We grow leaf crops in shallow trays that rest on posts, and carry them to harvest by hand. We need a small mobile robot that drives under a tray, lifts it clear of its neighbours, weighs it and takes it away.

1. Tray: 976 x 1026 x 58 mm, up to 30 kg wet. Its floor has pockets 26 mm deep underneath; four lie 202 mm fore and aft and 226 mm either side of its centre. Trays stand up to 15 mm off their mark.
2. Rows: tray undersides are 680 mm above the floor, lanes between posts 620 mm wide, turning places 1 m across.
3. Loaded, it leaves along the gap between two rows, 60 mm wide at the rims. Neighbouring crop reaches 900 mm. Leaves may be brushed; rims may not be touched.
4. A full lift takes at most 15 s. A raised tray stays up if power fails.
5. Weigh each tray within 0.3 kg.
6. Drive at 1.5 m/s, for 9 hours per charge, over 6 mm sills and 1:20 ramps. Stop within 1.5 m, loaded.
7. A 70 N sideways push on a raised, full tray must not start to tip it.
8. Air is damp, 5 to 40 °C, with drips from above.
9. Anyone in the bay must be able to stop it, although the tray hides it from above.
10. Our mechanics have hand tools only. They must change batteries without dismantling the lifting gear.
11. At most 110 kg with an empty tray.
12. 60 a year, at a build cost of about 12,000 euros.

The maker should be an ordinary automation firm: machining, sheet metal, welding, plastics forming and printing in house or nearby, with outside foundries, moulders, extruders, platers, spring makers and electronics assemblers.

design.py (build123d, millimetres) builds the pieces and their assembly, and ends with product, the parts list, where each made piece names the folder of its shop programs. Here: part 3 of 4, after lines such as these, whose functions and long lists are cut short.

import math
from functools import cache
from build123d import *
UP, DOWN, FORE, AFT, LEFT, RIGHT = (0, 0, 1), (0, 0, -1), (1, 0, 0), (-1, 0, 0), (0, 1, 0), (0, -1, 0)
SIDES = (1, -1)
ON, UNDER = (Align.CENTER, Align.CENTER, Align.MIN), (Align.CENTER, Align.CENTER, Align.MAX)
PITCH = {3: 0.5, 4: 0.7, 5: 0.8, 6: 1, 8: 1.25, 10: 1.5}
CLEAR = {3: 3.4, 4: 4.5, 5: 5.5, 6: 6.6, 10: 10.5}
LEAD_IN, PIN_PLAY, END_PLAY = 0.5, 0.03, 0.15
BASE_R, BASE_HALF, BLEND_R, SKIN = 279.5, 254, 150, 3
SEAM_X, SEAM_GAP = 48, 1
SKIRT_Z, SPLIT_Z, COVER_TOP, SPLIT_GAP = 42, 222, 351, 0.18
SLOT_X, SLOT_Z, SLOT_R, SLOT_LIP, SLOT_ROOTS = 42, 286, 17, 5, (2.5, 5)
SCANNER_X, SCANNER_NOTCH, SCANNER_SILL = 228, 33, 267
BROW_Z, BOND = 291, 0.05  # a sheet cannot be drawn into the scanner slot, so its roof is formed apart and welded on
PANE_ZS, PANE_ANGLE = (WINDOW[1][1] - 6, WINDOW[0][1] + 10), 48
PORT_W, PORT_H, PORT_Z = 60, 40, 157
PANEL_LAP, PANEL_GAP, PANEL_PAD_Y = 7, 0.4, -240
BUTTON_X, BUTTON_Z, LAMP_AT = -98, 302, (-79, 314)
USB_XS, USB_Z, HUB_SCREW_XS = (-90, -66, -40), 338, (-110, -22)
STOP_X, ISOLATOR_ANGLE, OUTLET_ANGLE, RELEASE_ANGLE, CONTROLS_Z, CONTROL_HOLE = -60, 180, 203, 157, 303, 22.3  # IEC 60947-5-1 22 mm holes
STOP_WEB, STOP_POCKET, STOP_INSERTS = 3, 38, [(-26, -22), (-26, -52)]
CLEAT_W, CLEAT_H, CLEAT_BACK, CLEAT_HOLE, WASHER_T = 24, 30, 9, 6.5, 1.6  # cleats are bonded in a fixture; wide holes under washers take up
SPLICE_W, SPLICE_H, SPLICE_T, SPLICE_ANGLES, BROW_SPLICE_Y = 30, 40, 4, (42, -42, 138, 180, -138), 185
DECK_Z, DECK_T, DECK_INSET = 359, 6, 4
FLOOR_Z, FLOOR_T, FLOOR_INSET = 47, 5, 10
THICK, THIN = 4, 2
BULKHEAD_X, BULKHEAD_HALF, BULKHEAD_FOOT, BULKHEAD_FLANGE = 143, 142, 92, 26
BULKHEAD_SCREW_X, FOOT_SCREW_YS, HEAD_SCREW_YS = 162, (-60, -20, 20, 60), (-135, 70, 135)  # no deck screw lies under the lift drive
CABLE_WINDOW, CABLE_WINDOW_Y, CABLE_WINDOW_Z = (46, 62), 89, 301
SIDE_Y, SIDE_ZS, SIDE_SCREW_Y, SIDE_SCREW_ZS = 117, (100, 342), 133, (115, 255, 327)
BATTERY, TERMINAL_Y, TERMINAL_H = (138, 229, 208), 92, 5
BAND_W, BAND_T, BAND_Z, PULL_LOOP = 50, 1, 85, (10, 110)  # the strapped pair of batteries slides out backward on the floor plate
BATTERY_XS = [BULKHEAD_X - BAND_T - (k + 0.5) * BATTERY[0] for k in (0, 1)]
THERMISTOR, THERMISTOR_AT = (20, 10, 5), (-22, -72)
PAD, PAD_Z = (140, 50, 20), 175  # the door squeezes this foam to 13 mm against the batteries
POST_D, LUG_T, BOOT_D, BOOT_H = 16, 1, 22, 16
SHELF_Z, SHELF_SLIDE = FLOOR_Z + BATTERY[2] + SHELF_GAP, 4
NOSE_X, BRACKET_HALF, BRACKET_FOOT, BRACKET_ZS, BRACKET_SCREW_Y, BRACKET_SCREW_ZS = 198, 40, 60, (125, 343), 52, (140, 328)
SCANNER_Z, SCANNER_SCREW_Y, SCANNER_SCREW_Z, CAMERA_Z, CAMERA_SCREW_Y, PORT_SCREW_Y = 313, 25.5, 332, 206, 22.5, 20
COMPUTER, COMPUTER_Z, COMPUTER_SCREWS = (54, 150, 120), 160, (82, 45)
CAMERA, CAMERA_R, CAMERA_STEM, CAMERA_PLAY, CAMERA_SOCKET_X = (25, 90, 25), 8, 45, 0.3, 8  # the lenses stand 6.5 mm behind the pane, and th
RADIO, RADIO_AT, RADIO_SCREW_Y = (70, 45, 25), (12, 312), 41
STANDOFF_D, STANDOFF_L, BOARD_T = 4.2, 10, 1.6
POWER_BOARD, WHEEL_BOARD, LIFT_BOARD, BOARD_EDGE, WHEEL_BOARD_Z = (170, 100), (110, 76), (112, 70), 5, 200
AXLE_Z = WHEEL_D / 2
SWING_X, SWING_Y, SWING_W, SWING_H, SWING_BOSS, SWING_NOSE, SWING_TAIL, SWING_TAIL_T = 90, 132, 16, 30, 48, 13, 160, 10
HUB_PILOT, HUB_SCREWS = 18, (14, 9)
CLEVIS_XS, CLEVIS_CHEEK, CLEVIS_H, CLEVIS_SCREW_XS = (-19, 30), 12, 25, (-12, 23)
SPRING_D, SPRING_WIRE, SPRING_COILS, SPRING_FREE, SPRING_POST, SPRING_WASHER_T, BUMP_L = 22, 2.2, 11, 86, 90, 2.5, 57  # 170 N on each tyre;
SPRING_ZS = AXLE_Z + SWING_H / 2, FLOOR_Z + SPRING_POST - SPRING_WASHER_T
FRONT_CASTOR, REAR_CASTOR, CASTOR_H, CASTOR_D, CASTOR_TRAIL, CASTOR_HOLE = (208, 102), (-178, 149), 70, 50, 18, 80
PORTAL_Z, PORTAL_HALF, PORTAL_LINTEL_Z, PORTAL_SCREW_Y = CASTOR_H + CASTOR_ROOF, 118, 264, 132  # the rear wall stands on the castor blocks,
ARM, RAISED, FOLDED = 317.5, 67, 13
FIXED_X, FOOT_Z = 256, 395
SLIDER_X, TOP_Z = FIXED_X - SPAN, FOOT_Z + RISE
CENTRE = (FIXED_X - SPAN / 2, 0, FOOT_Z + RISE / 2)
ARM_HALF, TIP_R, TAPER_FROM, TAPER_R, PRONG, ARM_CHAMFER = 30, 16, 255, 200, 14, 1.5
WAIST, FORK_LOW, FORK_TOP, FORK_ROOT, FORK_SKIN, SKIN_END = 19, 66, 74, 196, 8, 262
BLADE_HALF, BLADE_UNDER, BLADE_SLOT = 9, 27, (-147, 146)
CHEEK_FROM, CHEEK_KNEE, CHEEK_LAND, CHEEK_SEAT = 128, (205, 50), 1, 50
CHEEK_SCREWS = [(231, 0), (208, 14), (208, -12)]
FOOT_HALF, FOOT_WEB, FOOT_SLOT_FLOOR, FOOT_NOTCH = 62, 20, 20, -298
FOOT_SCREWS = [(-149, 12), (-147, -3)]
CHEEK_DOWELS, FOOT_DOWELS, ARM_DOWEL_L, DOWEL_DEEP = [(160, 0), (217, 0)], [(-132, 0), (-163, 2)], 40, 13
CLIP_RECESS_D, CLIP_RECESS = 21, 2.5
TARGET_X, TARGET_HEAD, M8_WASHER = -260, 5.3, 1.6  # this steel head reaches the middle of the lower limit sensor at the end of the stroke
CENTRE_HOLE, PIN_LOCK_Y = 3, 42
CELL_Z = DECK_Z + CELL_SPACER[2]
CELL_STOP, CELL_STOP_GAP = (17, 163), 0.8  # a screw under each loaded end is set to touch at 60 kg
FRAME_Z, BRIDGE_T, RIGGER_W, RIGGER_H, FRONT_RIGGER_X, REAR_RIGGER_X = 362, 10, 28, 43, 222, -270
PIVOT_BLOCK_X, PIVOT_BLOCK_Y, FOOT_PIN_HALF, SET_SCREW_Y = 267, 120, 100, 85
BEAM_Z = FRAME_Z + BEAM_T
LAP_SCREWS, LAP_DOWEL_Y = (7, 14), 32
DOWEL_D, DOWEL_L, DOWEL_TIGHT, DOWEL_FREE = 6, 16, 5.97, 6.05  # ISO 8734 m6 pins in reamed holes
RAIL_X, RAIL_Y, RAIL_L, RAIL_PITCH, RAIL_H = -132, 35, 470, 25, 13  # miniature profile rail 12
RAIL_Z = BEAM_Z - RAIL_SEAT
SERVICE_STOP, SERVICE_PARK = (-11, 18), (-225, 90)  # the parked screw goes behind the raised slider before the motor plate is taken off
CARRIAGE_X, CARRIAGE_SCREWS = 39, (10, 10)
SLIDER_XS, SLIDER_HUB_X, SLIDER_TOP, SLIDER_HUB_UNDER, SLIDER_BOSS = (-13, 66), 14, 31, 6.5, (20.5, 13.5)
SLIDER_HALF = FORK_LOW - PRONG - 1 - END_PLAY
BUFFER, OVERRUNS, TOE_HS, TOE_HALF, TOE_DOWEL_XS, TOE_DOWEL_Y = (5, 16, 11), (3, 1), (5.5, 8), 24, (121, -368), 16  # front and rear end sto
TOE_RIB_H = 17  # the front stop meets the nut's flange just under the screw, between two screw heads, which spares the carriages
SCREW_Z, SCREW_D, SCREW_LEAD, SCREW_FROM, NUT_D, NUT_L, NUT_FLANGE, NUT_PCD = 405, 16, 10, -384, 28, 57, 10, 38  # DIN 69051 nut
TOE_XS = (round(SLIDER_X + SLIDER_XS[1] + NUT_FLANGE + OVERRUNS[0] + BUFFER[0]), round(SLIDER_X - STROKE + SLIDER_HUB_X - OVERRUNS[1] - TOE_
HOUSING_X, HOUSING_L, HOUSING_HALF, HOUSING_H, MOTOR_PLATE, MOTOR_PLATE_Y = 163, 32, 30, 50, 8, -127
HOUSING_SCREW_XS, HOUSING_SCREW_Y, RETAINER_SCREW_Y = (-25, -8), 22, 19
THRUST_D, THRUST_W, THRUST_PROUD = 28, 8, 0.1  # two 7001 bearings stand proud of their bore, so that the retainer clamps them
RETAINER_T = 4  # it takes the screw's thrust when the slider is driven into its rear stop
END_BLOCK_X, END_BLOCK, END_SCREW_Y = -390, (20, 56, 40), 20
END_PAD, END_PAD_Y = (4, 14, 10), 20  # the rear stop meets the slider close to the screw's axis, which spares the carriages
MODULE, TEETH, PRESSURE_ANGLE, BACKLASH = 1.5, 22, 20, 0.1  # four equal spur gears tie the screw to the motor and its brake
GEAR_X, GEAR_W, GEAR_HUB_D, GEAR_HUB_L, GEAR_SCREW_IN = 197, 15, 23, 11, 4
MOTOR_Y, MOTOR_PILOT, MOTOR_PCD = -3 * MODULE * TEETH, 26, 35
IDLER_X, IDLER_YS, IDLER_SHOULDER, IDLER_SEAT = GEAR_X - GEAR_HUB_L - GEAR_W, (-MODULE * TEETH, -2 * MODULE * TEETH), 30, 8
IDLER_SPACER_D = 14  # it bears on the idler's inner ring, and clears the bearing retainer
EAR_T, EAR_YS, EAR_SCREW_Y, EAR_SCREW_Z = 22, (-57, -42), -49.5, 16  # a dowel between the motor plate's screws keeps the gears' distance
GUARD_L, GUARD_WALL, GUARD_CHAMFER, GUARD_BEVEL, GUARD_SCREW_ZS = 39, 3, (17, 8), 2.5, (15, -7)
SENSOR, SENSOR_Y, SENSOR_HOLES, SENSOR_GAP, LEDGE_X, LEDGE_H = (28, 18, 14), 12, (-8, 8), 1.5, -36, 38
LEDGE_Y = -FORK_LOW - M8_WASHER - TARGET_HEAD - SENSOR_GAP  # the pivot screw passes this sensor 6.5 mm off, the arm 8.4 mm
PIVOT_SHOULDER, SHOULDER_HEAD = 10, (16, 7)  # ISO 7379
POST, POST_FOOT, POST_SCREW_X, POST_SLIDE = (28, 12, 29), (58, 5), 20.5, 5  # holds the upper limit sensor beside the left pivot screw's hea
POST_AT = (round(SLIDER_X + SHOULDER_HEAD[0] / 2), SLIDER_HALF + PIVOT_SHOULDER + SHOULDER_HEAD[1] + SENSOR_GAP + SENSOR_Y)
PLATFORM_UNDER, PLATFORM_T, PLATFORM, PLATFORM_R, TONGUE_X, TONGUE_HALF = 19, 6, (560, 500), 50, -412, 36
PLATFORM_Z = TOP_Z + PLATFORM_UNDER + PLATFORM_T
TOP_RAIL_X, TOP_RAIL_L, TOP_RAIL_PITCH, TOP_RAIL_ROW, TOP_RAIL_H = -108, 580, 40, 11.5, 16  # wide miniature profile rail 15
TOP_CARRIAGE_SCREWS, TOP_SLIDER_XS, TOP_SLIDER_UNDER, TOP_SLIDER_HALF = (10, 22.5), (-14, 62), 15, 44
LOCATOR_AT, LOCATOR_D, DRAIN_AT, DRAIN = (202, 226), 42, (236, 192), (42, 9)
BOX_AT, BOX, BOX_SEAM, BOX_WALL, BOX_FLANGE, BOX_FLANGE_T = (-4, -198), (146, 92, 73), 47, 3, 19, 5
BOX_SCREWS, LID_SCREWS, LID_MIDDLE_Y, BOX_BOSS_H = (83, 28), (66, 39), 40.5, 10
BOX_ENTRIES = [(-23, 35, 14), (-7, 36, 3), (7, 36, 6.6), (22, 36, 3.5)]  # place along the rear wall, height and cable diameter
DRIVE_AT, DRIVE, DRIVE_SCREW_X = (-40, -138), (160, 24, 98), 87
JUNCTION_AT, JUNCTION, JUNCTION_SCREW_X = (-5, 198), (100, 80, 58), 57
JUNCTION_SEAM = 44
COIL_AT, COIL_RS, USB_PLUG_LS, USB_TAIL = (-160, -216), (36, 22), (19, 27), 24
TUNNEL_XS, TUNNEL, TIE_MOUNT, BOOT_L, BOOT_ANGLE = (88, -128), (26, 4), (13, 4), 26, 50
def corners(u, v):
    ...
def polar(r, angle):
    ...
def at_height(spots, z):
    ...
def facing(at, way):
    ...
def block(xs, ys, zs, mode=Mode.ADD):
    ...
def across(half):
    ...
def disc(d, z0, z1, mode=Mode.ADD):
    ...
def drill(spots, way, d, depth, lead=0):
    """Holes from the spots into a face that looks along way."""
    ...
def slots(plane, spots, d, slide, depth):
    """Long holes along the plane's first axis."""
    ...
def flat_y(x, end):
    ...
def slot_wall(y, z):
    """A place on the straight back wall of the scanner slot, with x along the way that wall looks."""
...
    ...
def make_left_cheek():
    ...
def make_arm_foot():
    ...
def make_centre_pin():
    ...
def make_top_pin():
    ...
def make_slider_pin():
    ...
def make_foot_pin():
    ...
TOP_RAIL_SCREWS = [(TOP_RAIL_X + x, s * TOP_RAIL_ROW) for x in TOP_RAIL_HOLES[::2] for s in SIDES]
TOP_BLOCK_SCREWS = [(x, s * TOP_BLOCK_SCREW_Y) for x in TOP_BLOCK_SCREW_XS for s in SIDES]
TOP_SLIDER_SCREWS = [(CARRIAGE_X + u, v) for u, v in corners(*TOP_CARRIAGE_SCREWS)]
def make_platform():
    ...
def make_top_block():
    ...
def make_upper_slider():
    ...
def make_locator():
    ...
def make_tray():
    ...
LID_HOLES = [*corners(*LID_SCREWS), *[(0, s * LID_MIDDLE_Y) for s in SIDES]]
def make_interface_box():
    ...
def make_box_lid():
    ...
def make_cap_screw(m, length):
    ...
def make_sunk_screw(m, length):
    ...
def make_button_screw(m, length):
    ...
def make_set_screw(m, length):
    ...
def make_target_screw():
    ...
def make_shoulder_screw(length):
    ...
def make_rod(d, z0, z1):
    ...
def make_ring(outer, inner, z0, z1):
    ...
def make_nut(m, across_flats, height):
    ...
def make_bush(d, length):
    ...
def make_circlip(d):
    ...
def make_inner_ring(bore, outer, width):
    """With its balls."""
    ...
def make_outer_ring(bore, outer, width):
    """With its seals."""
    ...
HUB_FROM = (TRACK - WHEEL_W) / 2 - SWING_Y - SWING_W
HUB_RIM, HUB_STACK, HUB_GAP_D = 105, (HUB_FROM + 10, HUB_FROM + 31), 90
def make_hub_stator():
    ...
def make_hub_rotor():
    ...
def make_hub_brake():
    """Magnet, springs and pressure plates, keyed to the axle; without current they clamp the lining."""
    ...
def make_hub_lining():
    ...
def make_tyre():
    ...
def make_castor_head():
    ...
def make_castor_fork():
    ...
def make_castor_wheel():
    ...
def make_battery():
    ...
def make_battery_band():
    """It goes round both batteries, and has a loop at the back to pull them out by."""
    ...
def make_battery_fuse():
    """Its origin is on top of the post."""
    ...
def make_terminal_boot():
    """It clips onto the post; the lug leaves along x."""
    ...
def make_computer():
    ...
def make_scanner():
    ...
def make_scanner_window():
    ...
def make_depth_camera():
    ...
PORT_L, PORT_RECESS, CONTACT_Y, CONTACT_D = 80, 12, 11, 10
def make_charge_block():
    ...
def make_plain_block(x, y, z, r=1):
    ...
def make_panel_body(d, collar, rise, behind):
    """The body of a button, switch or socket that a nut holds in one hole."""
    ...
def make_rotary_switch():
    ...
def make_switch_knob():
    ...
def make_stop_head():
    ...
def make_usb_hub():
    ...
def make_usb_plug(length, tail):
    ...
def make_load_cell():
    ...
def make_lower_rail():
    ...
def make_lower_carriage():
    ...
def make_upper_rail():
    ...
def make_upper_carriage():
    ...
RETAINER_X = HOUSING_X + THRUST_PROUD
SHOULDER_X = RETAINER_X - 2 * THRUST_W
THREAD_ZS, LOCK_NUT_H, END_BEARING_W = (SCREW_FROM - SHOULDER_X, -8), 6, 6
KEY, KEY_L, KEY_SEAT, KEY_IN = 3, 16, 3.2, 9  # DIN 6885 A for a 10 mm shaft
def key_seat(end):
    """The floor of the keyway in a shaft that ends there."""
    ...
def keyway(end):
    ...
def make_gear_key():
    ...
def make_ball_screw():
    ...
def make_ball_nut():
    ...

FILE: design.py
@cache
def gear_outline():
    """Involute teeth, two of them on the y axis."""
    pitch_r, pressure = MODULE * TEETH / 2, math.radians(PRESSURE_ANGLE)
    base_r, tip_r, root_r = pitch_r * math.cos(pressure), pitch_r + MODULE, pitch_r - 1.25 * MODULE

    def half_angle(r):
        lean = math.acos(base_r / r)
        return math.degrees((math.pi * MODULE - BACKLASH) / (4 * pitch_r) + math.tan(pressure) - pressure - math.tan(lean) + lean)

    radii = [base_r + (tip_r - base_r) * (k / 4) ** 2 for k in range(5)]
    with BuildSketch() as tooth:
        with BuildLine():
            left, right = [Spline(*[polar(r, 90 + s * half_angle(r)) for r in radii]) for s in SIDES]
            ThreePointArc(left @ 1, (0, tip_r), right @ 1)
            Polyline(left @ 0, (0, 0), right @ 0)
        make_face()
    with BuildSketch() as outline:
        Circle(root_r)
        with PolarLocations(0, TEETH):
            add(tooth.sketch)
    return outline.sketch


def make_drive_gear():
    with BuildPart() as gear:
        extrude(Plane.XY.offset(GEAR_HUB_L) * gear_outline(), GEAR_W)
        disc(GEAR_HUB_D, 0, GEAR_HUB_L)
        disc(10, 0, GEAR_HUB_L + GEAR_W, Mode.SUBTRACT)
        block((0, KEY_SEAT + KEY + 0.2), across(KEY / 2 + 0.01), (0, GEAR_HUB_L + GEAR_W), Mode.SUBTRACT)
        drill([(GEAR_HUB_D / 2, 0, GEAR_SCREW_IN)], FORE, 4, 8)
    return gear.part


def make_idler_gear():
    """With the outer ring of its bearing."""
    with BuildPart() as gear:
        extrude(gear_outline(), GEAR_W)
        disc(22, 0, GEAR_W, Mode.SUBTRACT)
        add(make_outer_ring(10, 22, GEAR_W))
    return gear.part


# The gearmotor runs along -z from its flange: gearhead, adapter ring, motor, brake and encoder
MOTOR_X, MOTOR_D, MOTOR_LEAD, MOTOR_STEPS = HOUSING_X - MOTOR_PLATE, 42, 26, (-22, -40, -75, -165, -195, -215)


def make_gearhead():
    with BuildPart() as head:
        disc(MOTOR_PILOT - PIN_PLAY, 0, 2)
        disc(MOTOR_D, MOTOR_STEPS[2], 0)
        disc(10.06, -20, 2, Mode.SUBTRACT)
        disc(16.06, -18.05, -11.95, Mode.SUBTRACT)
        drill(MOTOR_SCREWS, UP, 4, 10)
        drill([(0, -MOTOR_D / 2, MOTOR_STEPS[2] + 9)], RIGHT, 5, 1.5)
    return head.part


def make_lift_motor():
    with BuildPart() as motor:
        disc(MOTOR_D + 2, *MOTOR_STEPS[2:4])
        block((0, -MOTOR_LEAD - 6), across(7), (MOTOR_STEPS[3], MOTOR_STEPS[3] + 18))
    return motor.part


def make_motor_shaft():
    end = GEAR_X - MOTOR_X
    with BuildPart() as shaft:
        disc(10, -19, end)
        disc(16, -18, -12)
        keyway(end)
    return shaft.part


def make_limit_sensor():
    """Its face looks along -y; its long holes set where it trips."""
    with BuildPart() as sensor:
        block(across(SENSOR[0] / 2), (-SENSOR_Y, SENSOR[1] - SENSOR_Y), (0, SENSOR[2]))
        slots(Plane.XY, [(x, 0) for x in SENSOR_HOLES], CLEAR[3], POST_SLIDE, SENSOR[2])
    return sensor.part


def make_footed_case(size, screw_x):
    with BuildPart() as case:
        Box(*size, align=ON)
        fillet(case.edges().filter_by(Axis.Z), 3)
        block(across(screw_x + 6), across(10), (0, THIN))
        drill([(e * screw_x, 0) for e in SIDES], DOWN, CLEAR[4], THIN)
    return case.part


def make_junction_box():
    with BuildPart() as case:
        add(make_footed_case(JUNCTION, JUNCTION_SCREW_X))
        with BuildSketch(Plane.XY.offset(JUNCTION_SEAM)):
            Rectangle(*JUNCTION[:2])
            RectangleRounded(JUNCTION[0] - 2, JUNCTION[1] - 2, 2, mode=Mode.SUBTRACT)
        extrude(amount=1, mode=Mode.SUBTRACT)
    return case.part


DRIVE_PLUG, HOOD, THUMB_X = (39, 17, 30), (22, 15, 18), 16


def make_controller_plug():
    with BuildPart() as plug:
        add(make_plain_block(*DRIVE_PLUG, 2))
        with Locations((0, 0, DRIVE_PLUG[2])):
            add(make_plain_block(*HOOD, 3))
    return plug.part


def make_thumb_screw():
    with BuildPart() as screw:
        disc(3.5, 0, 6)
        disc(5.5, 6, HOOD[2])
        block(across(0.4), across(3), (HOOD[2] - 1, HOOD[2]), Mode.SUBTRACT)
    return screw.part


def make_controller_socket():
    with BuildPart() as socket:
        add(make_nut(9, 15, 4))
        add(make_ring(12, 9, 4, 13))
    return socket.part


def make_grommet(d):
    with BuildPart() as grommet:
        disc(d + 3, -BOX_WALL, 0)
        disc(d + 6, 0, 1.5)
        disc(d + 6, -BOX_WALL - 1.5, -BOX_WALL)
        disc(d, -2 * BOX_WALL, BOX_WALL, Mode.SUBTRACT)
    return grommet.part


def make_tie_mount():
    """The bundle lies along x."""
    with BuildPart() as mount:
        Box(TIE_MOUNT[0], TIE_MOUNT[0], 1.2, align=ON)
        Box(7, 5, TIE_MOUNT[1], align=ON)
        block(across(1.7), across(3), (1.2, 2.8), Mode.SUBTRACT)
    return mount.part


@cache
def make_edge_clip(t):
    """A tie mount that is pushed onto the edge of a sheet."""
    with BuildPart() as clip:
        block(across(t / 2 + 2), across(2.5), (-8, TIE_MOUNT[1]))
        block(across(t / 2), across(3), (-8, 0), Mode.SUBTRACT)
        block(across(1.7), across(3), (1.2, 2.8), Mode.SUBTRACT)
    return clip.part


BOOT = Pos(0, 0, 12) * Rot(-BOOT_ANGLE, 0, 0)


def make_accessory_socket():
    with BuildPart() as socket:
        add(make_panel_body(22, 27, 4, 16))
        disc(16, -6, 4, Mode.SUBTRACT)
    return socket.part


def make_accessory_plug():
    with BuildPart() as plug:
        disc(24, 4, 20)
        fillet(plug.edges().sort_by(Axis.Z)[-1], 3)
        disc(16, -6, 4)
        with Locations(BOOT):
            Cylinder(8, BOOT_L, align=ON)
    return plug.part


# ---------------------------------------------------------------- places

def set_in(spots, way, part, on=Location()):
    return [on * facing(p, way) * part for p in spots]


def both_sides(x, half, z, part, out=1):
    """A left and a right copy on an axis along y, looking outward or inward."""
    return [facing((x, s * half, z), (0, s * out, 0)) * part for s in SIDES]


def along_x(x, y=0, way=1):
    return Pos(x, y, SCREW_Z) * Rot(0, 90 * way, 0)


OUTER, INNER = Pos(*CENTRE) * Rot(0, -RAISED, 0), Pos(*CENTRE) * Rot(0, 0, 180) * Rot(0, -RAISED, 0)
HALF_TURNS = [Rot(0, 0, 0), Rot(0, 0, 180)]
HUBS = [Pos(0, s * (SWING_Y + SWING_W), AXLE_Z) * Rot(-90 * s, 0, 0) for s in SIDES]
POWER_PLACE = Pos(0, 0, SHELF_Z + STANDOFF_L)
WHEEL_PLACES = [turn * Pos(0, SIDE_Y + STANDOFF_L, WHEEL_BOARD_Z) * Rot(-90, 0, 0) * Rot(0, 0, 180) for turn in HALF_TURNS]
BOX_PLACE = Pos(*BOX_AT, DECK_Z)
LIFT_PLACE = BOX_PLACE * Pos(0, 0, BOX_BOSS_H)
LOWER, UPPER = Pos(SLIDER_X, 0, FOOT_Z), Pos(SLIDER_X, 0, TOP_Z)
RIGGER_TOP, TERMINAL_Z, NUT_X = FRAME_Z + RIGGER_H, FLOOR_Z + BATTERY[2] + TERMINAL_H, SLIDER_X + SLIDER_XS[1]
LAMP_PLACE = facing((LAMP_AT[0], -flat_y(LAMP_AT[0], -1) - 0.1, LAMP_AT[1]), RIGHT)
SENSOR_PLACES = [Pos(*POST_AT, DECK_Z + POST[2]), Pos(REAR_RIGGER_X + LEDGE_X, LEDGE_Y - SENSOR_Y, FRAME_Z + LEDGE_H) * Rot(0, 0, 180)]
DRIVE_TOP, DRIVE_PLUG_XS, SIGNAL_PLUG_X, SIGNAL_PLUG_H = DECK_Z + DRIVE[2], (-68, -27), 10, 11
OUTLET_BOOT = on_rear(OUTLET_ANGLE) * BOOT
FUSE_PLACE = Pos(BATTERY_XS[0], -TERMINAL_Y, TERMINAL_Z)
THERMISTOR_PLACE = Pos(*THERMISTOR_AT, FLOOR_Z + BATTERY[2])
DOOR_PLACE = Location(Plane((-BULKHEAD_X - 2 * THICK, 0, 0), LEFT, FORE))
RADIO_PLACE = Location(Plane((-BULKHEAD_X - THICK, *RADIO_AT), LEFT, AFT))
GEAR_PLACES = [Pos(0, y, SCREW_Z) * Rot(turn, 0, 0) * Pos(0, 0, -SCREW_Z) for y, turn in ((0, 0), (MOTOR_Y, 90))]  # a quarter turn brings a gap where a tooth was
IDLER_PLACES = [along_x(IDLER_X, y) * Rot(0, 0, turn) for y, turn in zip(IDLER_YS, (90, 0))]
TERMINAL_PLACES = [Pos(x, y, TERMINAL_Z) * Rot(0, 0, 180 * (x > 0 < y)) for x in BATTERY_XS for y in (TERMINAL_Y, -TERMINAL_Y)]
ENTRY_PLACES = [BOX_PLACE * facing((-BOX[0] / 2, y, z), AFT) for y, z, _ in BOX_ENTRIES]
TIE_MOUNTS = [*[Location(Plane((-14, s * (SIDE_Y + THIN), 116), UP, (0, s, 0))) for s in SIDES],  # behind the axle, so that each motor's lead hangs clear of the plate's edge
              *[Pos(x, y, DECK_Z) * Rot(0, 0, 90) for x, y in ((80, -85), (80, 85), (-138, -85), (-138, 85), (-118, 85), (98, 85), (98, -85))],
              Pos(25, -76, FLOOR_Z + BATTERY[2]), Location(Plane((178, BRACKET_HALF, 240), UP, LEFT)),
              Location(Plane((DRIVE_AT[0] + DRIVE[0] / 2, DRIVE_AT[1], DRIVE_TOP - 48), UP, FORE)), Pos(5, 122, DECK_Z)]
WINDOW_TOP = CABLE_WINDOW_Z + CABLE_WINDOW[1] / 2
WINDOW_TIES = [*[(1, y) for y in (98, 80, -92, -100)], *[(-1, y) for y in (107, 96, 85, 76, -75, -84, -92, -100)]]

SIDE_TIES = [(1, -20), (1, -80), (-1, -20), (-1, -66), (-1, -92)]
WINDOW_CLIPS = [Location(Plane((e * (BULKHEAD_X + THICK / 2), y, WINDOW_TOP), FORE, DOWN)) for e, y in WINDOW_TIES]
SIDE_CLIPS = [Location(Plane((x, s * (SIDE_Y + THIN / 2), WINDOW_TOP - 4), LEFT, DOWN)) for s, x in SIDE_TIES]

if __name__ == "__main__":
    castor_block, side_plate, bridge, arch, clevis, swing_pin = make_castor_block(), make_side_plate(), make_castor_bridge(), make_wheel_arch(), make_clevis(), make_swing_pin()
    floor_cleat, deck_cleat, splice, spring, wheel_board, locator = make_floor_cleat(), make_deck_cleat(), make_splice(), make_wheel_spring(), make_wheel_board(), make_locator()
    stator, rotor, tyre, battery, cell = make_hub_stator(), make_hub_rotor(), make_tyre(), make_battery(), make_load_cell()
    drive_gear, idler_gear, gear_key, m8_washer = make_drive_gear(), make_idler_gear(), make_gear_key(), make_ring(16, 8.4, 0, M8_WASHER)
    castor_head, castor_fork, castor_wheel, lower_rail, lower_carriage = make_castor_head(), make_castor_fork(), make_castor_wheel(), make_lower_rail(), make_lower_carriage()
    sheet_screw, small_screw, small_insert, limit_sensor = make_button_screw(4, 6), make_cap_screw(3, 6), make_ring(4, 3, -6, 0), make_limit_sensor()
    slot_end, tie_mount, cell_spacer, dowel = make_slot_end(), make_tie_mount(), make_cell_spacer(), make_rod(DOWEL_D, 0, DOWEL_L)
    hub_brake, hub_lining, seam_strip, terminal_boot, cleat_washer = make_hub_brake(), make_hub_lining(), make_seam_strip(), make_terminal_boot(), make_ring(12, 4.3, 0, WASHER_T)
    assembly = Compound(children=[
        Pos(0, 0, FLOOR_Z) * make_floor_plate(),  # Floor plate-1
        Pos(BULKHEAD_X, 0, FLOOR_Z) * make_bulkhead(),  # Bulkhead-1
        Pos(-BULKHEAD_X, 0, PORTAL_Z) * make_portal(),  # Portal-1
        *set_in([(-BULKHEAD_SCREW_X, s * PORTAL_SCREW_Y, PORTAL_Z + THICK) for s in SIDES], UP, make_cap_screw(5, 12)),  # Portal screw
        *[turn * Pos(0, SIDE_Y, SIDE_ZS[0]) * side_plate for turn in HALF_TURNS],  # Side plate
        *[place * bridge for place in HAT_PLACES],  # Castor bridge
        *[Pos(x, y, FLOOR_Z) * castor_block for x, y in CASTORS[2:]],  # Castor block
        *set_in(at_height(CASTOR_FEET, FLOOR_Z + CLEVIS_H), UP, make_cap_screw(5, 30)),  # Castor screw
        *set_in(at_height(HAT_FEET + BULKHEAD_FEET, FLOOR_Z + THICK), UP, make_cap_screw(5, 10)),  # Floor screw
        *[Pos(x, y, CASTOR_H) * castor_head for x, y in CASTORS],  # Castor head
        *[Pos(x, y, CASTOR_H) * castor_fork for x, y in CASTORS],  # Castor fork
        *set_in([(x - CASTOR_TRAIL, y, CASTOR_D / 2) for x, y in CASTORS], LEFT, castor_wheel),  # Castor wheel
        *set_in(at_height(CASTORS[:2], CASTOR_H + THICK) + at_height(CASTORS[2:], PORTAL_Z), UP, make_nut(10, 16, 11.4)),  # Castor nut
        *[Pos(SWING_X, s * CLEVIS_Y, AXLE_Z) * clevis for s in SIDES],  # Clevis
        *set_in(at_height(CLEVIS_FEET, FLOOR_Z + CLEVIS_H), UP, make_cap_screw(5, 30)),  # Clevis screw
        Pos(SWING_X, SWING_Y, AXLE_Z) * make_left_swing_arm(),  # Left swing arm-1
        Pos(SWING_X, -SWING_Y, AXLE_Z) * make_right_swing_arm(),  # Right swing arm-1
        *both_sides(SWING_X, SWING_Y, AXLE_Z, make_bush(10, 15), -1),  # Swing bush
        *both_sides(SWING_X, SWING_Y + SWING_BOSS, AXLE_Z, make_bush(10, 15)),  # Swing bush
        *both_sides(SWING_X, CLEVIS_Y, AXLE_Z, swing_pin),  # Swing pin
        *both_sides(SWING_X, CLEVIS_Y - CLEVIS_HALF - END_PLAY, AXLE_Z, make_circlip(10), -1),  # Small circlip
        *both_sides(SWING_X, CLEVIS_Y + CLEVIS_HALF + END_PLAY, AXLE_Z, make_circlip(10)),  # Small circlip
        *[hub * stator for hub in HUBS],  # Hub stator
        *[hub * rotor for hub in HUBS],  # Hub rotor
        *[hub * make_ring(HUB_GAP_D + 7, HUB_GAP_D + 1, *HUB_STACK) for hub in HUBS],  # Hub magnets
        *[hub * make_ring(52, 40, HUB_FROM, HUB_FROM + 7) for hub in HUBS],  # Hub inner bearing
        *[hub * make_ring(28, 15, HUB_STACK[1] + 2, HUB_STACK[1] + 9) for hub in HUBS],  # Hub outer bearing
        *[hub * tyre for hub in HUBS],  # Tyre
        *[hub * hub_brake for hub in HUBS],  # Hub brake
        *[hub * hub_lining for hub in HUBS],  # Hub brake disc
        *[screw for hub in HUBS for screw in set_in(at_height(corners(*HUB_SCREWS), -SWING_W), DOWN, make_cap_screw(5, 25), hub)],  # Hub screw
        *set_in(at_height(SPRING_POSTS, FLOOR_Z), UP, make_ring(20, 10, 0, 3)),  # Swing buffer
        *set_in(at_height(SPRING_POSTS, SPRING_ZS[0]), UP, spring),  # Wheel spring
        *set_in(at_height(SPRING_POSTS, SPRING_ZS[1]), UP, make_ring(16, 9.8, -BUMP_L, 0)),  # Bump buffer
        *set_in(at_height(SPRING_POSTS, SPRING_ZS[1]), UP, make_ring(30, 10.5, 0, SPRING_WASHER_T)),  # Spring washer
        *set_in(at_height(SPRING_POSTS, FLOOR_Z), UP, make_shoulder_screw(SPRING_POST)),  # Spring post
        *set_in(at_height(SPRING_POSTS, FLOOR_Z - FLOOR_T), DOWN, make_nut(8, 13, 6.8)),  # Post nut
        *[turn * Pos(0, 0, FLOOR_Z) * arch for turn in HALF_TURNS],  # Wheel arch
        *set_in(at_height(ARCH_FEET, FLOOR_Z + THICK), UP, make_cap_screw(5, 10)),  # Floor screw
        *[Pos(x, 0, FLOOR_Z) * battery for x in BATTERY_XS],  # Battery
        Pos(sum(BATTERY_XS) / 2, 0, BAND_Z) * make_battery_band(),  # Battery band-1
        THERMISTOR_PLACE * make_plain_block(*THERMISTOR, 2),  # Battery thermistor-1
        FUSE_PLACE * make_battery_fuse(),  # Battery fuse-1
        *[place * Pos(0, 0, LUG_T) * make_cap_screw(6, 10) for place in TERMINAL_PLACES],  # Terminal bolt
        *[place * Pos(0, 0, -TERMINAL_H) * terminal_boot for place in TERMINAL_PLACES],  # Terminal boot
        DOOR_PLACE * make_battery_door(),  # Battery door-1
        DOOR_PLACE * Pos(0, PAD_Z, THICK) * make_battery_pad(),  # Battery pad-1
        *set_in(DOOR_SCREWS, DOWN, make_cap_screw(5, 16), DOOR_PLACE),  # Door screw
        RADIO_PLACE * make_footed_case(RADIO, RADIO_SCREW_Y),  # Radio stop receiver-1
        Pos(0, 0, SHELF_Z) * make_battery_strap(),  # Battery strap-1
        Pos(BULKHEAD_X + THICK, 0, BRACKET_ZS[0]) * make_sensor_bracket(),  # Sensor bracket-1
        Pos(-BULKHEAD_X - 2 * THICK, 0, COMPUTER_Z) * make_computer(),  # Computer-1
        *[screw for turn in HALF_TURNS for screw in set_in([(BULKHEAD_X - THIN, y, z) for y, z in SIDE_SCREWS], AFT, sheet_screw, turn)],  # Sheet screw
        *[screw for turn in HALF_TURNS for screw in set_in([(BULKHEAD_X - THIN, y, z) for y, z in SHELF_SCREWS], AFT, sheet_screw, turn)],  # Sheet screw
        *set_in([(-BULKHEAD_X - 2 * THICK - THIN, y, z) for y, z in COMPUTER_FEET], AFT, sheet_screw),  # Sheet screw
        *set_in([(BULKHEAD_X + THICK + THIN, y, z) for y, z in BRACKET_SCREWS], FORE, sheet_screw),  # Sheet screw
        *set_in([(NOSE_X - THIN, s * PORT_SCREW_Y, PORT_Z) for s in SIDES], AFT, sheet_screw),  # Sheet screw
        *set_in(at_height(DRIVE_FEET + JUNCTION_FEET, DECK_Z + THIN), UP, sheet_screw),  # Sheet screw
        *set_in([(-BULKHEAD_X - THICK - THIN, y, z) for y, z in RADIO_FEET], AFT, sheet_screw),  # Sheet screw
        POWER_PLACE * make_power_board(),  # Power board-1
        *[place * wheel_board for place in WHEEL_PLACES],  # Wheel board
        LIFT_PLACE * make_lift_board(),  # Lift board-1
        *[post for place in WHEEL_PLACES for post in set_in(at_height(board_holes(WHEEL_BOARD), -STANDOFF_L), UP, make_ring(STANDOFF_D, 3, 0, STANDOFF_L), place)],  # Standoff
        *set_in(at_height(POWER_HOLES, SHELF_Z), UP, make_ring(STANDOFF_D, 3, 0, STANDOFF_L)),  # Standoff
        *[screw for place in WHEEL_PLACES for screw in set_in(at_height(board_holes(WHEEL_BOARD), BOARD_T), UP, small_screw, place)],  # Small screw
        *set_in(at_height(POWER_HOLES, BOARD_T), UP, small_screw, POWER_PLACE),  # Small screw
        *set_in(at_height(board_holes(LIFT_BOARD), BOARD_T), UP, small_screw, LIFT_PLACE),  # Small screw
        *set_in([(NOSE_X - THIN, y, z) for y, z in SENSOR_SCREWS[:2]], AFT, small_screw),  # Small screw
        *set_in([(NOSE_X - THIN, y, z) for y, z in SENSOR_SCREWS[2:]], AFT, make_cap_screw(3, 50)),  # Camera screw
        *set_in([(x, PANEL_PAD_Y + THIN, USB_Z) for x in HUB_SCREW_XS], LEFT, small_screw),  # Small screw
        Pos(SCANNER_X, 0, SCANNER_Z) * make_scanner(),  # Laser scanner-1
        Pos(SCANNER_X, 0, SCANNER_Z) * make_scanner_window(),  # Laser scanner hood-1
        Pos(NOSE_X, 0, CAMERA_Z) * make_camera_hood(),  # Camera hood-1
        Pos(NOSE_X + CAMERA_STEM, 0, CAMERA_Z) * make_depth_camera(),  # Depth camera-1
        Pos(NOSE_X, 0, PORT_Z) * make_charge_block(),  # Charge block-1
        *set_in([(NOSE_X + PORT_L - PORT_RECESS, s * CONTACT_Y, PORT_Z) for s in SIDES], FORE, make_rod(CONTACT_D, -10, 3)),  # Charge contact
        Location() * make_front_skirt(),  # Front skirt-1
        Location() * make_rear_skirt(),  # Rear skirt-1
        Location() * make_front_cover(),  # Front cover-1
        Location() * make_brow(),  # Brow-1
        Location() * make_rear_cover(),  # Rear cover-1
        *[Pos(0, 0, SLOT_Z) * Rot(turn, 0, 0) * slot_end for turn in (0, 180)],  # Slot end
        Pos(0, 0, PANE_ZS[0]) * make_camera_window(),  # Camera window-1
        Location() * make_service_panel(),  # Service panel-1
        *[Rot(0, 0, angle) * Pos(BASE_R - SKIN - BOND, 0, SPLIT_Z) * splice for angle in SPLICE_ANGLES],  # Splice
        *[slot_wall(s * BROW_SPLICE_Y, BROW_Z) * Pos(-SKIN - BOND - SPLICE_T, 0, 0) * Rot(0, 0, 180) * splice for s in SIDES],  # Splice
        *[Pos(SEAM_X, 0, 0) * turn * seam_strip for turn in HALF_TURNS],  # Seam strip
        *[place * floor_cleat for place in FLOOR_CLEATS],  # Floor cleat
        *[place * deck_cleat for place in DECK_CLEATS],  # Deck cleat
        STOP_MOUNT * make_stop_bracket(),  # Stop bracket-1
        *[place * Rot(180, 0, 0) * make_ring(5, 4, -8, 0) for place in FLOOR_CLEATS],  # Cleat insert
        *[place * make_ring(5, 4, -8, 0) for place in DECK_INSERTS],  # Cleat insert
        *[place * facing((0, 0, -FLOOR_T), DOWN) * cleat_washer for place in FLOOR_CLEATS],  # Cleat washer
        *[place * Pos(0, 0, DECK_T) * cleat_washer for place in DECK_INSERTS],  # Cleat washer
        *[place * facing((0, 0, -FLOOR_T - WASHER_T), DOWN) * make_button_screw(4, 14) for place in FLOOR_CLEATS],  # Cover screw
        *[place * Pos(0, 0, DECK_T + WASHER_T) * make_button_screw(4, 14) for place in DECK_INSERTS],  # Cover screw
        STOP_PLACE * make_panel_body(22, 29.5, 9, 28),  # Emergency stop-1
        STOP_PLACE * make_stop_head(),  # Emergency stop head-1
        on_rear(ISOLATOR_ANGLE) * make_rotary_switch(),  # Isolator-1
        on_rear(ISOLATOR_ANGLE) * make_switch_knob(),  # Isolator knob-1
        on_rear(OUTLET_ANGLE) * make_accessory_socket(),  # Accessory socket-1
        on_rear(RELEASE_ANGLE) * make_rotary_switch(),  # Brake release switch-1
        on_rear(RELEASE_ANGLE) * make_switch_knob(),  # Brake release knob-1
        *[place * Pos(0, 0, -SKIN - behind) * make_ring(27, 22, -5, 0) for place, behind in zip(CONTROL_PLACES, (STOP_WEB + 0.1, 0.3, 0.3, 0.3))],  # Panel nut
        button_place() * make_panel_body(16, 18, 1.5, 26),  # Power button-1
        button_place() * make_rod(12, 1.5, 2),  # Power button cap-1
        button_place() * Pos(0, 0, -SKIN - THIN - 3.3) * make_ring(20, 16, 0, 3),  # Power button nut-1
        LAMP_PLACE * make_panel_body(3.9, 5, 1, 12),  # Status lamp-1
        Pos(sum(HUB_SCREW_XS) / 2, PANEL_PAD_Y, USB_Z) * make_usb_hub(),  # USB hub-1
        Pos(USB_XS[0], PANEL_PAD_Y, USB_Z) * make_usb_plug(USB_PLUG_LS[0], USB_TAIL),  # Short USB plug-1
        Pos(USB_XS[1], PANEL_PAD_Y, USB_Z) * make_usb_plug(USB_PLUG_LS[1], USB_TAIL),  # Long USB plug-1
        Pos(USB_XS[2], PANEL_PAD_Y, USB_Z) * Rot(0, 90, 0) * make_usb_plug(18, 0),  # Radio dongle-1
        *set_in([(x, PANEL_PAD_Y, USB_Z) for x in HUB_SCREW_XS], LEFT, small_insert),  # Small insert
        *set_in(at_height(board_holes(LIFT_BOARD), BOX_BOSS_H) + at_height(LID_HOLES, BOX_SEAM), UP, small_insert, BOX_PLACE),  # Small insert
        Pos(0, 0, DECK_Z) * make_deck(),  # Deck-1
        Pos(0, 0, COVER_TOP) * make_deck_gasket(1),  # Front deck gasket-1
        Pos(0, 0, COVER_TOP) * make_deck_gasket(-1),  # Rear deck gasket-1
        *set_in(at_height(CELL_STOPS, CELL_Z - CELL_STOP_GAP - 10), DOWN, make_set_screw(6, 10)),  # Overload screw
        Pos(*SERVICE_PARK, DECK_Z) * make_cap_screw(6, 25),  # Service screw-1
        *set_in(at_height(DECK_SCREWS, DECK_Z), UP, make_sunk_screw(4, 10)),  # Deck screw
        *set_in(at_height(DECK_GRID, DECK_Z), UP, make_set_screw(5, 6)),  # Blanking screw
        *set_in(at_height(LAP_FEET, BEAM_Z), UP, make_sunk_screw(5, 16)),  # Countersunk screw
        *set_in([(FIXED_X + x, y, PLATFORM_Z) for x, y in TOP_BLOCK_SCREWS], UP, make_sunk_screw(5, 16)),  # Countersunk screw
        *[Pos(x, y, DECK_Z) * cell_spacer for x, y in CELL_SEATS],  # Cell spacer
        *[place * cell for place in CELL_PLACES],  # Load cell
        *set_in(at_height(CELL_FEET, DECK_Z - DECK_T), DOWN, make_cap_screw(6, 25)),  # Cell screw
        *set_in([(x + u, v, RIGGER_TOP - 7) for x in (FRONT_RIGGER_X, REAR_RIGGER_X) for u, v in RIGGER_SCREWS], UP, make_cap_screw(6, 25)),  # Cell screw
        Pos(FRONT_RIGGER_X, 0, FRAME_Z) * make_front_outrigger(),  # Front outrigger-1
        Pos(REAR_RIGGER_X, 0, FRAME_Z) * make_rear_outrigger(),  # Rear outrigger-1
        Pos(0, 0, BEAM_Z) * make_beam(),  # Beam-1
        *set_in([(FRONT_RIGGER_X, s * LAP_DOWEL_Y, FRAME_Z + 0.5) for s in SIDES], UP, dowel),  # Dowel
        *set_in([(x, s * TOE_DOWEL_Y, BEAM_Z + h - DOWEL_L) for x, h in zip(TOE_DOWEL_XS, TOE_HS) for s in SIDES], UP, dowel),  # Dowel
        *[Pos(RAIL_X, s * RAIL_Y, RAIL_Z) * lower_rail for s in SIDES],  # Lower rail
        *[Pos(SLIDER_X + CARRIAGE_X, s * RAIL_Y, RAIL_Z) * lower_carriage for s in SIDES],  # Lower carriage
        *set_in(at_height(RAIL_SCREWS, RAIL_Z + 3.5), UP, make_cap_screw(3, 8)),  # Rail screw
        Pos(TOE_XS[0] - BUFFER[0] / 2, 0, BEAM_Z + TOE_RIB_H - BUFFER[2]) * make_plain_block(*BUFFER, 0.5),  # Stop buffer-1
        *[Pos(END_BLOCK_X + (END_BLOCK[0] + END_PAD[0]) / 2, s * END_PAD_Y, FOOT_Z - SLIDER_HUB_UNDER) * make_plain_block(*END_PAD, 0.5) for s in SIDES],  # Stop pad
        LOWER * make_lower_slider(),  # Lower slider-1
        *set_in(at_height(SLIDER_SCREWS, SLIDER_SEAT), UP, make_cap_screw(3, 25), LOWER),  # Slider screw
        along_x(SHOULDER_X) * make_ball_screw(),  # Ball screw-1
        along_x(NUT_X) * make_ball_nut(),  # Ball nut-1
        *set_in(at_height(NUT_SCREWS, NUT_FLANGE), UP, make_cap_screw(5, 20), along_x(NUT_X)),  # Block screw
        *set_in(at_height(HOUSING_FEET + END_FEET, BEAM_Z - 11), DOWN, make_cap_screw(5, 20)),  # Block screw
        Pos(HOUSING_X, 0, SCREW_Z) * make_drive_housing(),  # Drive housing-1
        *[along_x(SHOULDER_X + k * THRUST_W) * make_outer_ring(12, THRUST_D, THRUST_W) for k in (0, 1)],  # Thrust bearing outer ring
        *[along_x(SHOULDER_X + k * THRUST_W) * make_inner_ring(12, THRUST_D, THRUST_W) for k in (0, 1)],  # Thrust bearing inner ring
        along_x(RETAINER_X) * Rot(0, 0, 90) * make_bearing_retainer(),  # Bearing retainer-1
        along_x(RETAINER_X) * make_nut(12, 17, LOCK_NUT_H),  # Lock nut-1
        *set_in([(RETAINER_X + RETAINER_T, s * RETAINER_SCREW_Y, SCREW_Z) for s in SIDES], FORE, make_button_screw(4, 12)),  # Button screw
        Pos(END_BLOCK_X, 0, SCREW_Z) * make_end_block(),  # End block-1
        along_x(SCREW_FROM - END_BEARING_W) * make_outer_ring(10, 22, END_BEARING_W),  # End bearing outer ring-1
        along_x(SCREW_FROM - END_BEARING_W) * make_inner_ring(10, 22, END_BEARING_W),  # End bearing inner ring-1
        along_x(SCREW_FROM - END_BEARING_W - 1) * make_circlip(10),  # Small circlip
        Pos(HOUSING_X, 0, SCREW_Z) * make_motor_plate(),  # Motor plate-1
        along_x(HOUSING_X - DOWEL_L - 1, EAR_SCREW_Y) * dowel,  # Dowel
        *set_in([(MOTOR_X - EAR_T, y, SCREW_Z + z) for y, z in EAR_SCREWS], AFT, make_cap_screw(6, 30)),  # Plate screw
        along_x(MOTOR_X, MOTOR_Y) * make_gearhead(),  # Lift gearhead-1
        along_x(MOTOR_X, MOTOR_Y) * make_ring(MOTOR_D + 4, MOTOR_D, *MOTOR_STEPS[:2]),  # Gearhead ring-1
        along_x(MOTOR_X, MOTOR_Y) * make_lift_motor(),  # Lift motor-1
        along_x(MOTOR_X, MOTOR_Y) * make_rod(MOTOR_D, *MOTOR_STEPS[3:5]),  # Lift brake-1
        along_x(MOTOR_X, MOTOR_Y) * make_rod(MOTOR_D - 4, *MOTOR_STEPS[4:]),  # Lift encoder-1
        GEAR_PLACES[1] * along_x(MOTOR_X) * make_motor_shaft(),  # Gearhead shaft-1
        *set_in(at_height(MOTOR_SCREWS, MOTOR_PLATE), UP, make_cap_screw(4, 16), along_x(MOTOR_X, MOTOR_Y)),  # Cap screw
        *[place * along_x(GEAR_X) * key_seat(0).location * gear_key for place in GEAR_PLACES],  # Gear key
        *[place * along_x(GEAR_X, way=-1) * drive_gear for place in GEAR_PLACES],  # Drive gear
        *[place * Pos(GEAR_X - GEAR_SCREW_IN, 0, SCREW_Z + KEY_SEAT + KEY + 5) * make_set_screw(4, 5) for place in GEAR_PLACES],  # Set screw
        *set_in([(FIXED_X, s * SET_SCREW_Y, RIGGER_TOP - PIN_PLAY / 2) for s in SIDES], UP, make_set_screw(4, 5)),  # Set screw
        *[place * idler_gear for place in IDLER_PLACES],  # Idler gear
        *[place * make_inner_ring(10, 22, GEAR_W) for place in IDLER_PLACES],  # Idler bearing
        *[place * make_ring(IDLER_SPACER_D, 10.2, HOUSING_X - IDLER_X, 0) for place in IDLER_PLACES],  # Idler spacer
        *[place * Pos(0, 0, GEAR_W - IDLER_SHOULDER) * make_shoulder_screw(IDLER_SHOULDER) for place in IDLER_PLACES],  # Idler screw
        along_x(MOTOR_X, IDLER_YS[1], -1) * m8_washer,  # Plain washer-1
        along_x(MOTOR_X - M8_WASHER, IDLER_YS[1], -1) * make_nut(8, 13, 9.2),  # Idler nut-1
        Pos(HOUSING_X, 0, SCREW_Z) * make_gear_guard(),  # Gear guard-1
        *set_in([(HOUSING_X - MOTOR_PLATE / 2, HOUSING_HALF + GUARD_WALL, SCREW_Z + z) for z in GUARD_SCREW_ZS], LEFT, make_button_screw(3, 8)),  # Guard screw

        *set_in([(HOUSING_X - MOTOR_PLATE / 2, MOTOR_PLATE_Y - GUARD_WALL, SCREW_Z + z) for z in GUARD_SCREW_ZS], RIGHT, make_button_screw(3, 8)),  # Guard screw
        Pos(*POST_AT, DECK_Z) * make_sensor_post(),  # Sensor post-1
        *[place * limit_sensor for place in SENSOR_PLACES],  # Limit sensor
        *[place * Pos(x, 0, SENSOR[2]) * make_cap_screw(3, 20) for place in SENSOR_PLACES for x in SENSOR_HOLES],  # Sensor screw
        OUTER * make_outer_arm(),  # Outer arm-1
        OUTER * facing((TARGET_X, -FORK_LOW, 0), RIGHT) * m8_washer,  # Plain washer-2
        OUTER * facing((TARGET_X, -FORK_LOW - M8_WASHER, 0), RIGHT) * make_target_screw(),  # Target screw-1
        INNER * make_arm_foot(),  # Arm foot-1
        INNER * make_inner_arm(),  # Inner arm-1
        INNER * make_right_cheek(),  # Right cheek-1
        INNER * make_left_cheek(),  # Left cheek-1
        *set_in([(x, FOOT_WEB, z) for x, z in FOOT_SCREWS], LEFT, make_cap_screw(6, 40), INNER),  # Foot screw
        *set_in([(x, CHEEK_SEAT, z) for x, z in CHEEK_SCREWS], LEFT, make_cap_screw(6, 70), INNER),  # Cheek screw
        *set_in([(x, 0, z) for x, z in CHEEK_DOWELS + FOOT_DOWELS], LEFT, make_rod(DOWEL_D, *across(ARM_DOWEL_L / 2)), INNER),  # Arm dowel
        *both_sides(FIXED_X, FOOT_HALF, FOOT_Z, make_bush(10, 15)),  # Foot bush
        *both_sides(SLIDER_X, FORK_LOW - PRONG, FOOT_Z, make_bush(10, 9), -1),  # Slider bush
        *both_sides(SLIDER_X, FORK_LOW - PRONG, TOP_Z, make_bush(12, 15), -1),  # Upper bush
        *both_sides(FIXED_X, FORK_TOP - PRONG, TOP_Z, make_bush(12, 15), -1),  # Upper bush
        *both_sides(CENTRE[0], BLADE_HALF, CENTRE[2], make_bush(12, 9)),  # Centre bush
        *both_sides(SLIDER_X, SLIDER_HALF, FOOT_Z, make_shoulder_screw(PIVOT_SHOULDER)),  # Pivot screw
        facing((FIXED_X, 0, FOOT_Z), LEFT) * make_foot_pin(),  # Foot pin-1
        facing(CENTRE, LEFT) * make_centre_pin(),  # Centre pin-1
        facing((FIXED_X, 0, TOP_Z), LEFT) * make_top_pin(),  # Top pin-1
        facing((SLIDER_X, 0, TOP_Z), LEFT) * make_slider_pin(),  # Slider pin-1
        *both_sides(CENTRE[0], WAIST - CLIP_RECESS + END_PLAY, CENTRE[2], make_circlip(12)),  # Circlip
        *both_sides(FIXED_X, FORK_TOP + END_PLAY, TOP_Z, make_circlip(12)),  # Circlip
        *both_sides(SLIDER_X, FORK_LOW + END_PLAY, TOP_Z, make_circlip(12)),  # Circlip
        Pos(0, 0, PLATFORM_Z) * make_platform(),  # Platform-1
        Pos(FIXED_X, 0, TOP_Z) * make_top_block(),  # Top block-1
        Pos(TOP_RAIL_X, 0, TOP_Z + PLATFORM_UNDER) * Rot(180, 0, 0) * make_upper_rail(),  # Upper rail-1
        UPPER * Pos(CARRIAGE_X, 0, PLATFORM_UNDER) * Rot(180, 0, 0) * make_upper_carriage(),  # Upper carriage-1
        *set_in(at_height(TOP_RAIL_SCREWS, TOP_Z + PLATFORM_UNDER - 5), DOWN, make_cap_screw(4, 10)),  # Short cap screw
        UPPER * make_upper_slider(),  # Upper slider-1
        *set_in([(x, PIN_LOCK_Y, TOP_Z - (12 - PIN_PLAY) / 2 - 8) for x in (FIXED_X, SLIDER_X)], DOWN, make_set_screw(6, 8)),  # Pin screw
        *set_in(at_height(TOP_SLIDER_SCREWS, 6 - TOP_SLIDER_UNDER), DOWN, make_cap_screw(4, 16), UPPER),  # Cap screw
        *set_in(at_height(corners(*LOCATOR_AT), PLATFORM_Z), UP, locator),  # Locator
        *set_in(at_height(corners(*LOCATOR_AT), PLATFORM_Z - PLATFORM_T), DOWN, make_sunk_screw(5, 16)),  # Countersunk screw
        Pos(0, 0, PLATFORM_Z) * make_tray(),  # Tray-1
        BOX_PLACE * make_interface_box(),  # Interface box-1
        BOX_PLACE * Pos(0, 0, BOX_SEAM) * make_box_lid(),  # Box lid-1
        *set_in(at_height(BOX_FEET, DECK_Z + BOX_FLANGE_T) + at_height(POST_FEET, DECK_Z + POST_FOOT[1]), UP, make_cap_screw(4, 10)),  # Short cap screw
        *set_in(at_height(LID_HOLES, BOX[2] - 6), UP, make_cap_screw(3, 25), BOX_PLACE),  # Lid screw
        Pos(*DRIVE_AT, DECK_Z) * make_footed_case(DRIVE, DRIVE_SCREW_X),  # Motion controller-1
        *set_in([(x, DRIVE_AT[1], DRIVE_TOP) for x in DRIVE_PLUG_XS], UP, make_controller_plug()),  # Controller plug
        *set_in([(x + u, DRIVE_AT[1], DRIVE_TOP + DRIVE_PLUG[2]) for x in DRIVE_PLUG_XS for u in across(THUMB_X)], UP, make_thumb_screw()),  # Plug thumbscrew
        facing((DRIVE_AT[0] + DRIVE[0] / 2, DRIVE_AT[1], DRIVE_TOP - 12), FORE) * make_controller_socket(),  # Controller socket-1
        Pos(SIGNAL_PLUG_X, DRIVE_AT[1], DRIVE_TOP) * make_plain_block(32, 17, SIGNAL_PLUG_H),  # Signal plug-1
        Pos(*JUNCTION_AT, DECK_Z) * make_junction_box(),  # Junction box-1
        on_rear(OUTLET_ANGLE) * make_accessory_plug(),  # Accessory plug-1
        ENTRY_PLACES[0] * make_grommet(BOX_ENTRIES[0][2]),  # Supply grommet-1
        ENTRY_PLACES[1] * make_grommet(BOX_ENTRIES[1][2]),  # Data grommet-1
        ENTRY_PLACES[2] * make_grommet(BOX_ENTRIES[2][2]),  # Controller grommet-1
        ENTRY_PLACES[3] * make_grommet(BOX_ENTRIES[3][2]),  # Scale grommet-1
        *[place * tie_mount for place in TIE_MOUNTS],  # Tie mount
        *[place * make_edge_clip(THICK) for place in WINDOW_CLIPS],  # Bulkhead clip
        *[place * make_edge_clip(THIN) for place in SIDE_CLIPS],  # Side clip
    ])

    def some(name, first, last=None):
        """Copies first to last of a piece, or 1 to first."""
        return [f"{name}-{k}" for k in (range(first, last + 1) if last else range(1, first + 1))]

    def made(material, finish, *names):
        return {name: {"folder": name.lower().replace(" ", "_"), "material": material, "finish": finish} for name in names}

    def bought(what, material, finish, grams, **more):
        return {"bought": what, "material": material, "finish": finish, "grams": grams, **more}

    def threads(spots, way, d, length, male=False, pitch=None):
        return [{"male": male, "d": d, "pitch": pitch or PITCH[d], "from": list(Vector(p)), "to": list(Vector(p) + Vector(way) * length)} for p in spots]

    def axial(d, z0, z1, male=False, pitch=None):
        return threads([(0, 0, z0)], UP, d, z1 - z0, male, pitch)

    def put(copies, way=None, travel=40):
        copies = [copies] if isinstance(copies, str) else copies
        return {"put": copies, "from": list(way), "travel": travel} if way else {"put": copies}

    def led(copies, *path):
        return {"put": copies, "path": path}

    def group(name, *steps):
        return {"group": name, "steps": list(steps)}

    def pair(name, first, out=1, travel=40):
        return [put(f"{name}-{first + k}", (0, s * out, 0), travel) for k, s in enumerate(SIDES)]

    def outward(place, sign=1):
        return list(place.z_axis.direction * sign)

    HUB = "brushless hub motor wheel 121 x 43, 24 V, 5 N m, 9 N m peak, 240 rpm, with Hall sensors, encoder and sealed spring-applied brake 5 N m"
    CASTOR = "swivel castor 50 x 18 polyurethane, stem M10 x 20, 60 kg"
    SCANNER = "planar laser scanner 270 degrees, 25 m, 15 Hz, 24 V 4 W, Ethernet"
    PORT = "docking contact block, 2 poles, 30 V 25 A"
    STOP = "emergency stop button 22 mm, one-piece, 40 mm head, twist release, 2 NC, 24 V 3 A, IP65"
    ISOLATOR = "rotary battery isolator switch 22 mm, 48 V 50 A"
    RELEASE = "selector switch 22 mm, one-piece, 2 positions, maintained, 1 NO + 1 NC, 24 V 3 A, IP65"
    IDLER = "idler spur gear module 1.5, 22 teeth, 15 wide, hardened, with sealed ball bearings, bore 10"
    BUTTON = "push button 16 mm, 1 NO, 24 V 2 A"
    LOW_RAIL = "profile rail and carriage miniature 12, long, 470 long, 3.72 kN"
    TOP_RAIL = "profile rail and carriage miniature 15, wide, 580 long, black chromed, 6.77 kN"
    BALL_SCREW = "ball screw and nut 16 x 10, thread 523 long, with wipers and machined ends, 10.8 kN"
    THRUST = "angular contact ball bearing 7001 2RS, 12 x 28 x 8"
    GEARMOTOR = "brushless servo motor 44 mm, 24 V 200 W, with planetary gearbox 25:1, 6 N m, 240 rpm, spring-applied brake 0.4 N m and encoder"
    CONTROLLER = "motion controller for brushless motors, 24 V 10 A, CANopen, with logic supply, safe torque off and safe brake output, and plugs"
    LOCKED = {"Floor screw": "ISO4762 M5x10", "Clevis screw": "ISO4762 M5x30", "Hub screw": "ISO4762 M5x25", "Sheet screw": "ISO7380 M4x6", "Small screw": "ISO4762 M3x6",
              "Button screw": "ISO7380 M4x12", "Deck screw": "ISO10642 M4x10", "Blanking screw": "ISO4026 M5x6", "Cap screw": "ISO4762 M4x16", "Plate screw": "ISO4762 M6x30",
              "Set screw": "ISO4026 M4x5", "Cover screw": "ISO7380 M4x14", "Overload screw": "ISO4026 M6x10", "Pin screw": "ISO4026 M6x8", "Castor screw": "ISO4762 M5x30", "Portal screw": "ISO4762 M5x12",
              "Door screw": "ISO4762 M5x16", "Camera screw": "ISO4762 M3x50"}
    FASTENERS = {**{name: f"{size} with nylon patch" for name, size in LOCKED.items()},
                 "Terminal bolt": "ISO4762 M6x10", "Service screw": "ISO4762 M6x25", "Countersunk screw": "ISO10642 M5x16", "Cell screw": "ISO4762 M6x25", "Rail screw": "ISO4762 M3x8",
                 "Slider screw": "ISO4762 M3x25", "Block screw": "ISO4762 M5x20", "Guard screw": "ISO7380 M3x8", "Sensor screw": "ISO4762 M3x20", "Foot screw": "ISO4762 M6x40",
                 "Short cap screw": "ISO4762 M4x10", "Lid screw": "ISO4762 M3x25", "Castor nut": "ISO7040 M10", "Post nut": "ISO4032 M8",
                 "Idler nut": "ISO7040 M8", "Plain washer": "ISO7089 M8", "Standoff": "STANDOFF M3x10"}
    GROMMETS = ("Supply grommet", "Data grommet", "Controller grommet", "Scale grommet")
    STAINLESS, BLACK = "stainless steel 304", "black plastic"
    pieces = {
        **made("mild steel S235", "black paint", "Floor plate", "Bulkhead", "Portal", "Battery door", "Side plate", "Castor bridge", "Battery strap", "Sensor bracket"),
        **made("aluminium 6061-T6", "aluminium", "Clevis", "Left swing arm", "Right swing arm", "Deck", "Front outrigger", "Rear outrigger", "Beam", "Lower slider", "Outer arm", "Arm foot", "Inner arm",
               "Right cheek", "Left cheek", "Platform", "Top block", "Upper slider", "Cell spacer", "Sensor post", "Castor block"),
        **made("aluminium 6061-T6", "#1b1b1d anodised", "Drive housing", "Motor plate", "End block"),
        **made("stainless steel 303", "stainless steel", "Swing pin", "Foot pin", "Centre pin", "Top pin", "Slider pin"),
        **made(STAINLESS, "stainless steel", "Bearing retainer"),
        **made("spring steel", "zinc steel", "Wheel spring"),
        **made("ASA", "#484c56 plastic", "Front skirt", "Rear skirt", "Floor cleat", "Wheel arch"),
        **made("ASA", "#f1f2f5 plastic", "Front cover", "Brow", "Rear cover", "Slot end", "Splice", "Deck cleat", "Stop bracket"),
        **made("PETG", "#ee4f32 plastic", "Interface box", "Box lid"),
        **made("PA12", "#58585c plastic", "Service panel"),
        **made("PA12", BLACK, "Gear guard", "Camera hood"),
        **made("acrylic", "#86848e clear plastic", "Camera window"),
        **made("acetal (POM)", "light grey plastic", "Locator"),
        **made("foam", "black rubber", "Battery pad"),
        **made("FR4", "green plastic", "Power board", "Wheel board", "Lift board"),
        "Tray": bought("hydroponic flood tray 1 x 1 m, low rise", "HDPE", "#1e1f21 plastic", 4100, prop=True),  # the grower's tray, drawn without its water and plants
        **{name: {"bought": size, "material": STAINLESS, "finish": "stainless steel"} for name, size in FASTENERS.items()},
        "Cheek screw": {"bought": "ISO4762 M6x70", "finish": "blackened steel"},
        "Target screw": {"bought": "ISO4017 M8x12 with nylon patch", "material": "steel 8.8", "finish": "zinc steel"},
        "Cleat insert": {"bought": "INSERT M4x8"},
        "Small insert": {"bought": "INSERT M3x6"},
        "End bearing outer ring": bought("deep groove ball bearing 6900 2RS, 10 x 22 x 6", "bearing steel", "steel", 5),
        "End bearing inner ring": bought("deep groove ball bearing 6900 2RS, 10 x 22 x 6", "bearing steel", "steel", 5),
        "Castor head": bought(CASTOR, "zinc steel", "zinc steel", 45, threads=axial(10, 0, 20, True)),
        "Castor fork": bought(CASTOR, "zinc steel", "zinc steel", 70),
        "Castor wheel": bought(CASTOR, "polyurethane", "dark grey plastic", 40),
        "Hub stator": bought(HUB, "electrical steel and copper", "copper", 1300, threads=threads(corners(*HUB_SCREWS), UP, 5, 11)),
        "Hub rotor": bought(HUB, "steel", "zinc steel", 1250),
        "Hub magnets": bought(HUB, "neodymium magnet", "nickel", 140),
        "Hub brake": bought(HUB, "steel and copper", "blackened steel", 460),
        "Hub brake disc": bought(HUB, "steel", "dark steel", 55),
        "Hub inner bearing": bought(HUB, "bearing steel", "steel", 33),
        "Hub outer bearing": bought(HUB, "bearing steel", "steel", 17),
        "Tyre": bought(HUB, "polyurethane", "#b9b5a8 plastic", 140),
        "Swing buffer": bought("self-adhesive polyurethane washer 10 x 20 x 3", "polyurethane", "black rubber", 1),
        "Bump buffer": bought("polyurethane buffer tube 16, cut to 57, push fit on a 10 mm rod, 90 Shore A", "polyurethane rubber", "black rubber", 8),
        "Spring washer": bought("large washer ISO 7093 M10, 10.5 x 30 x 2.5", STAINLESS, "stainless steel", 12),
        "Cleat washer": bought("heavy washer DIN 7349 M4, 4.3 x 12 x 1.6", STAINLESS, "stainless steel", 1.2),
        **{f"{half} deck gasket": bought("self-adhesive closed-cell EPDM foam tape 3 x 3", "EPDM foam", "light grey plastic", 1.3) for half in ("Front", "Rear")},
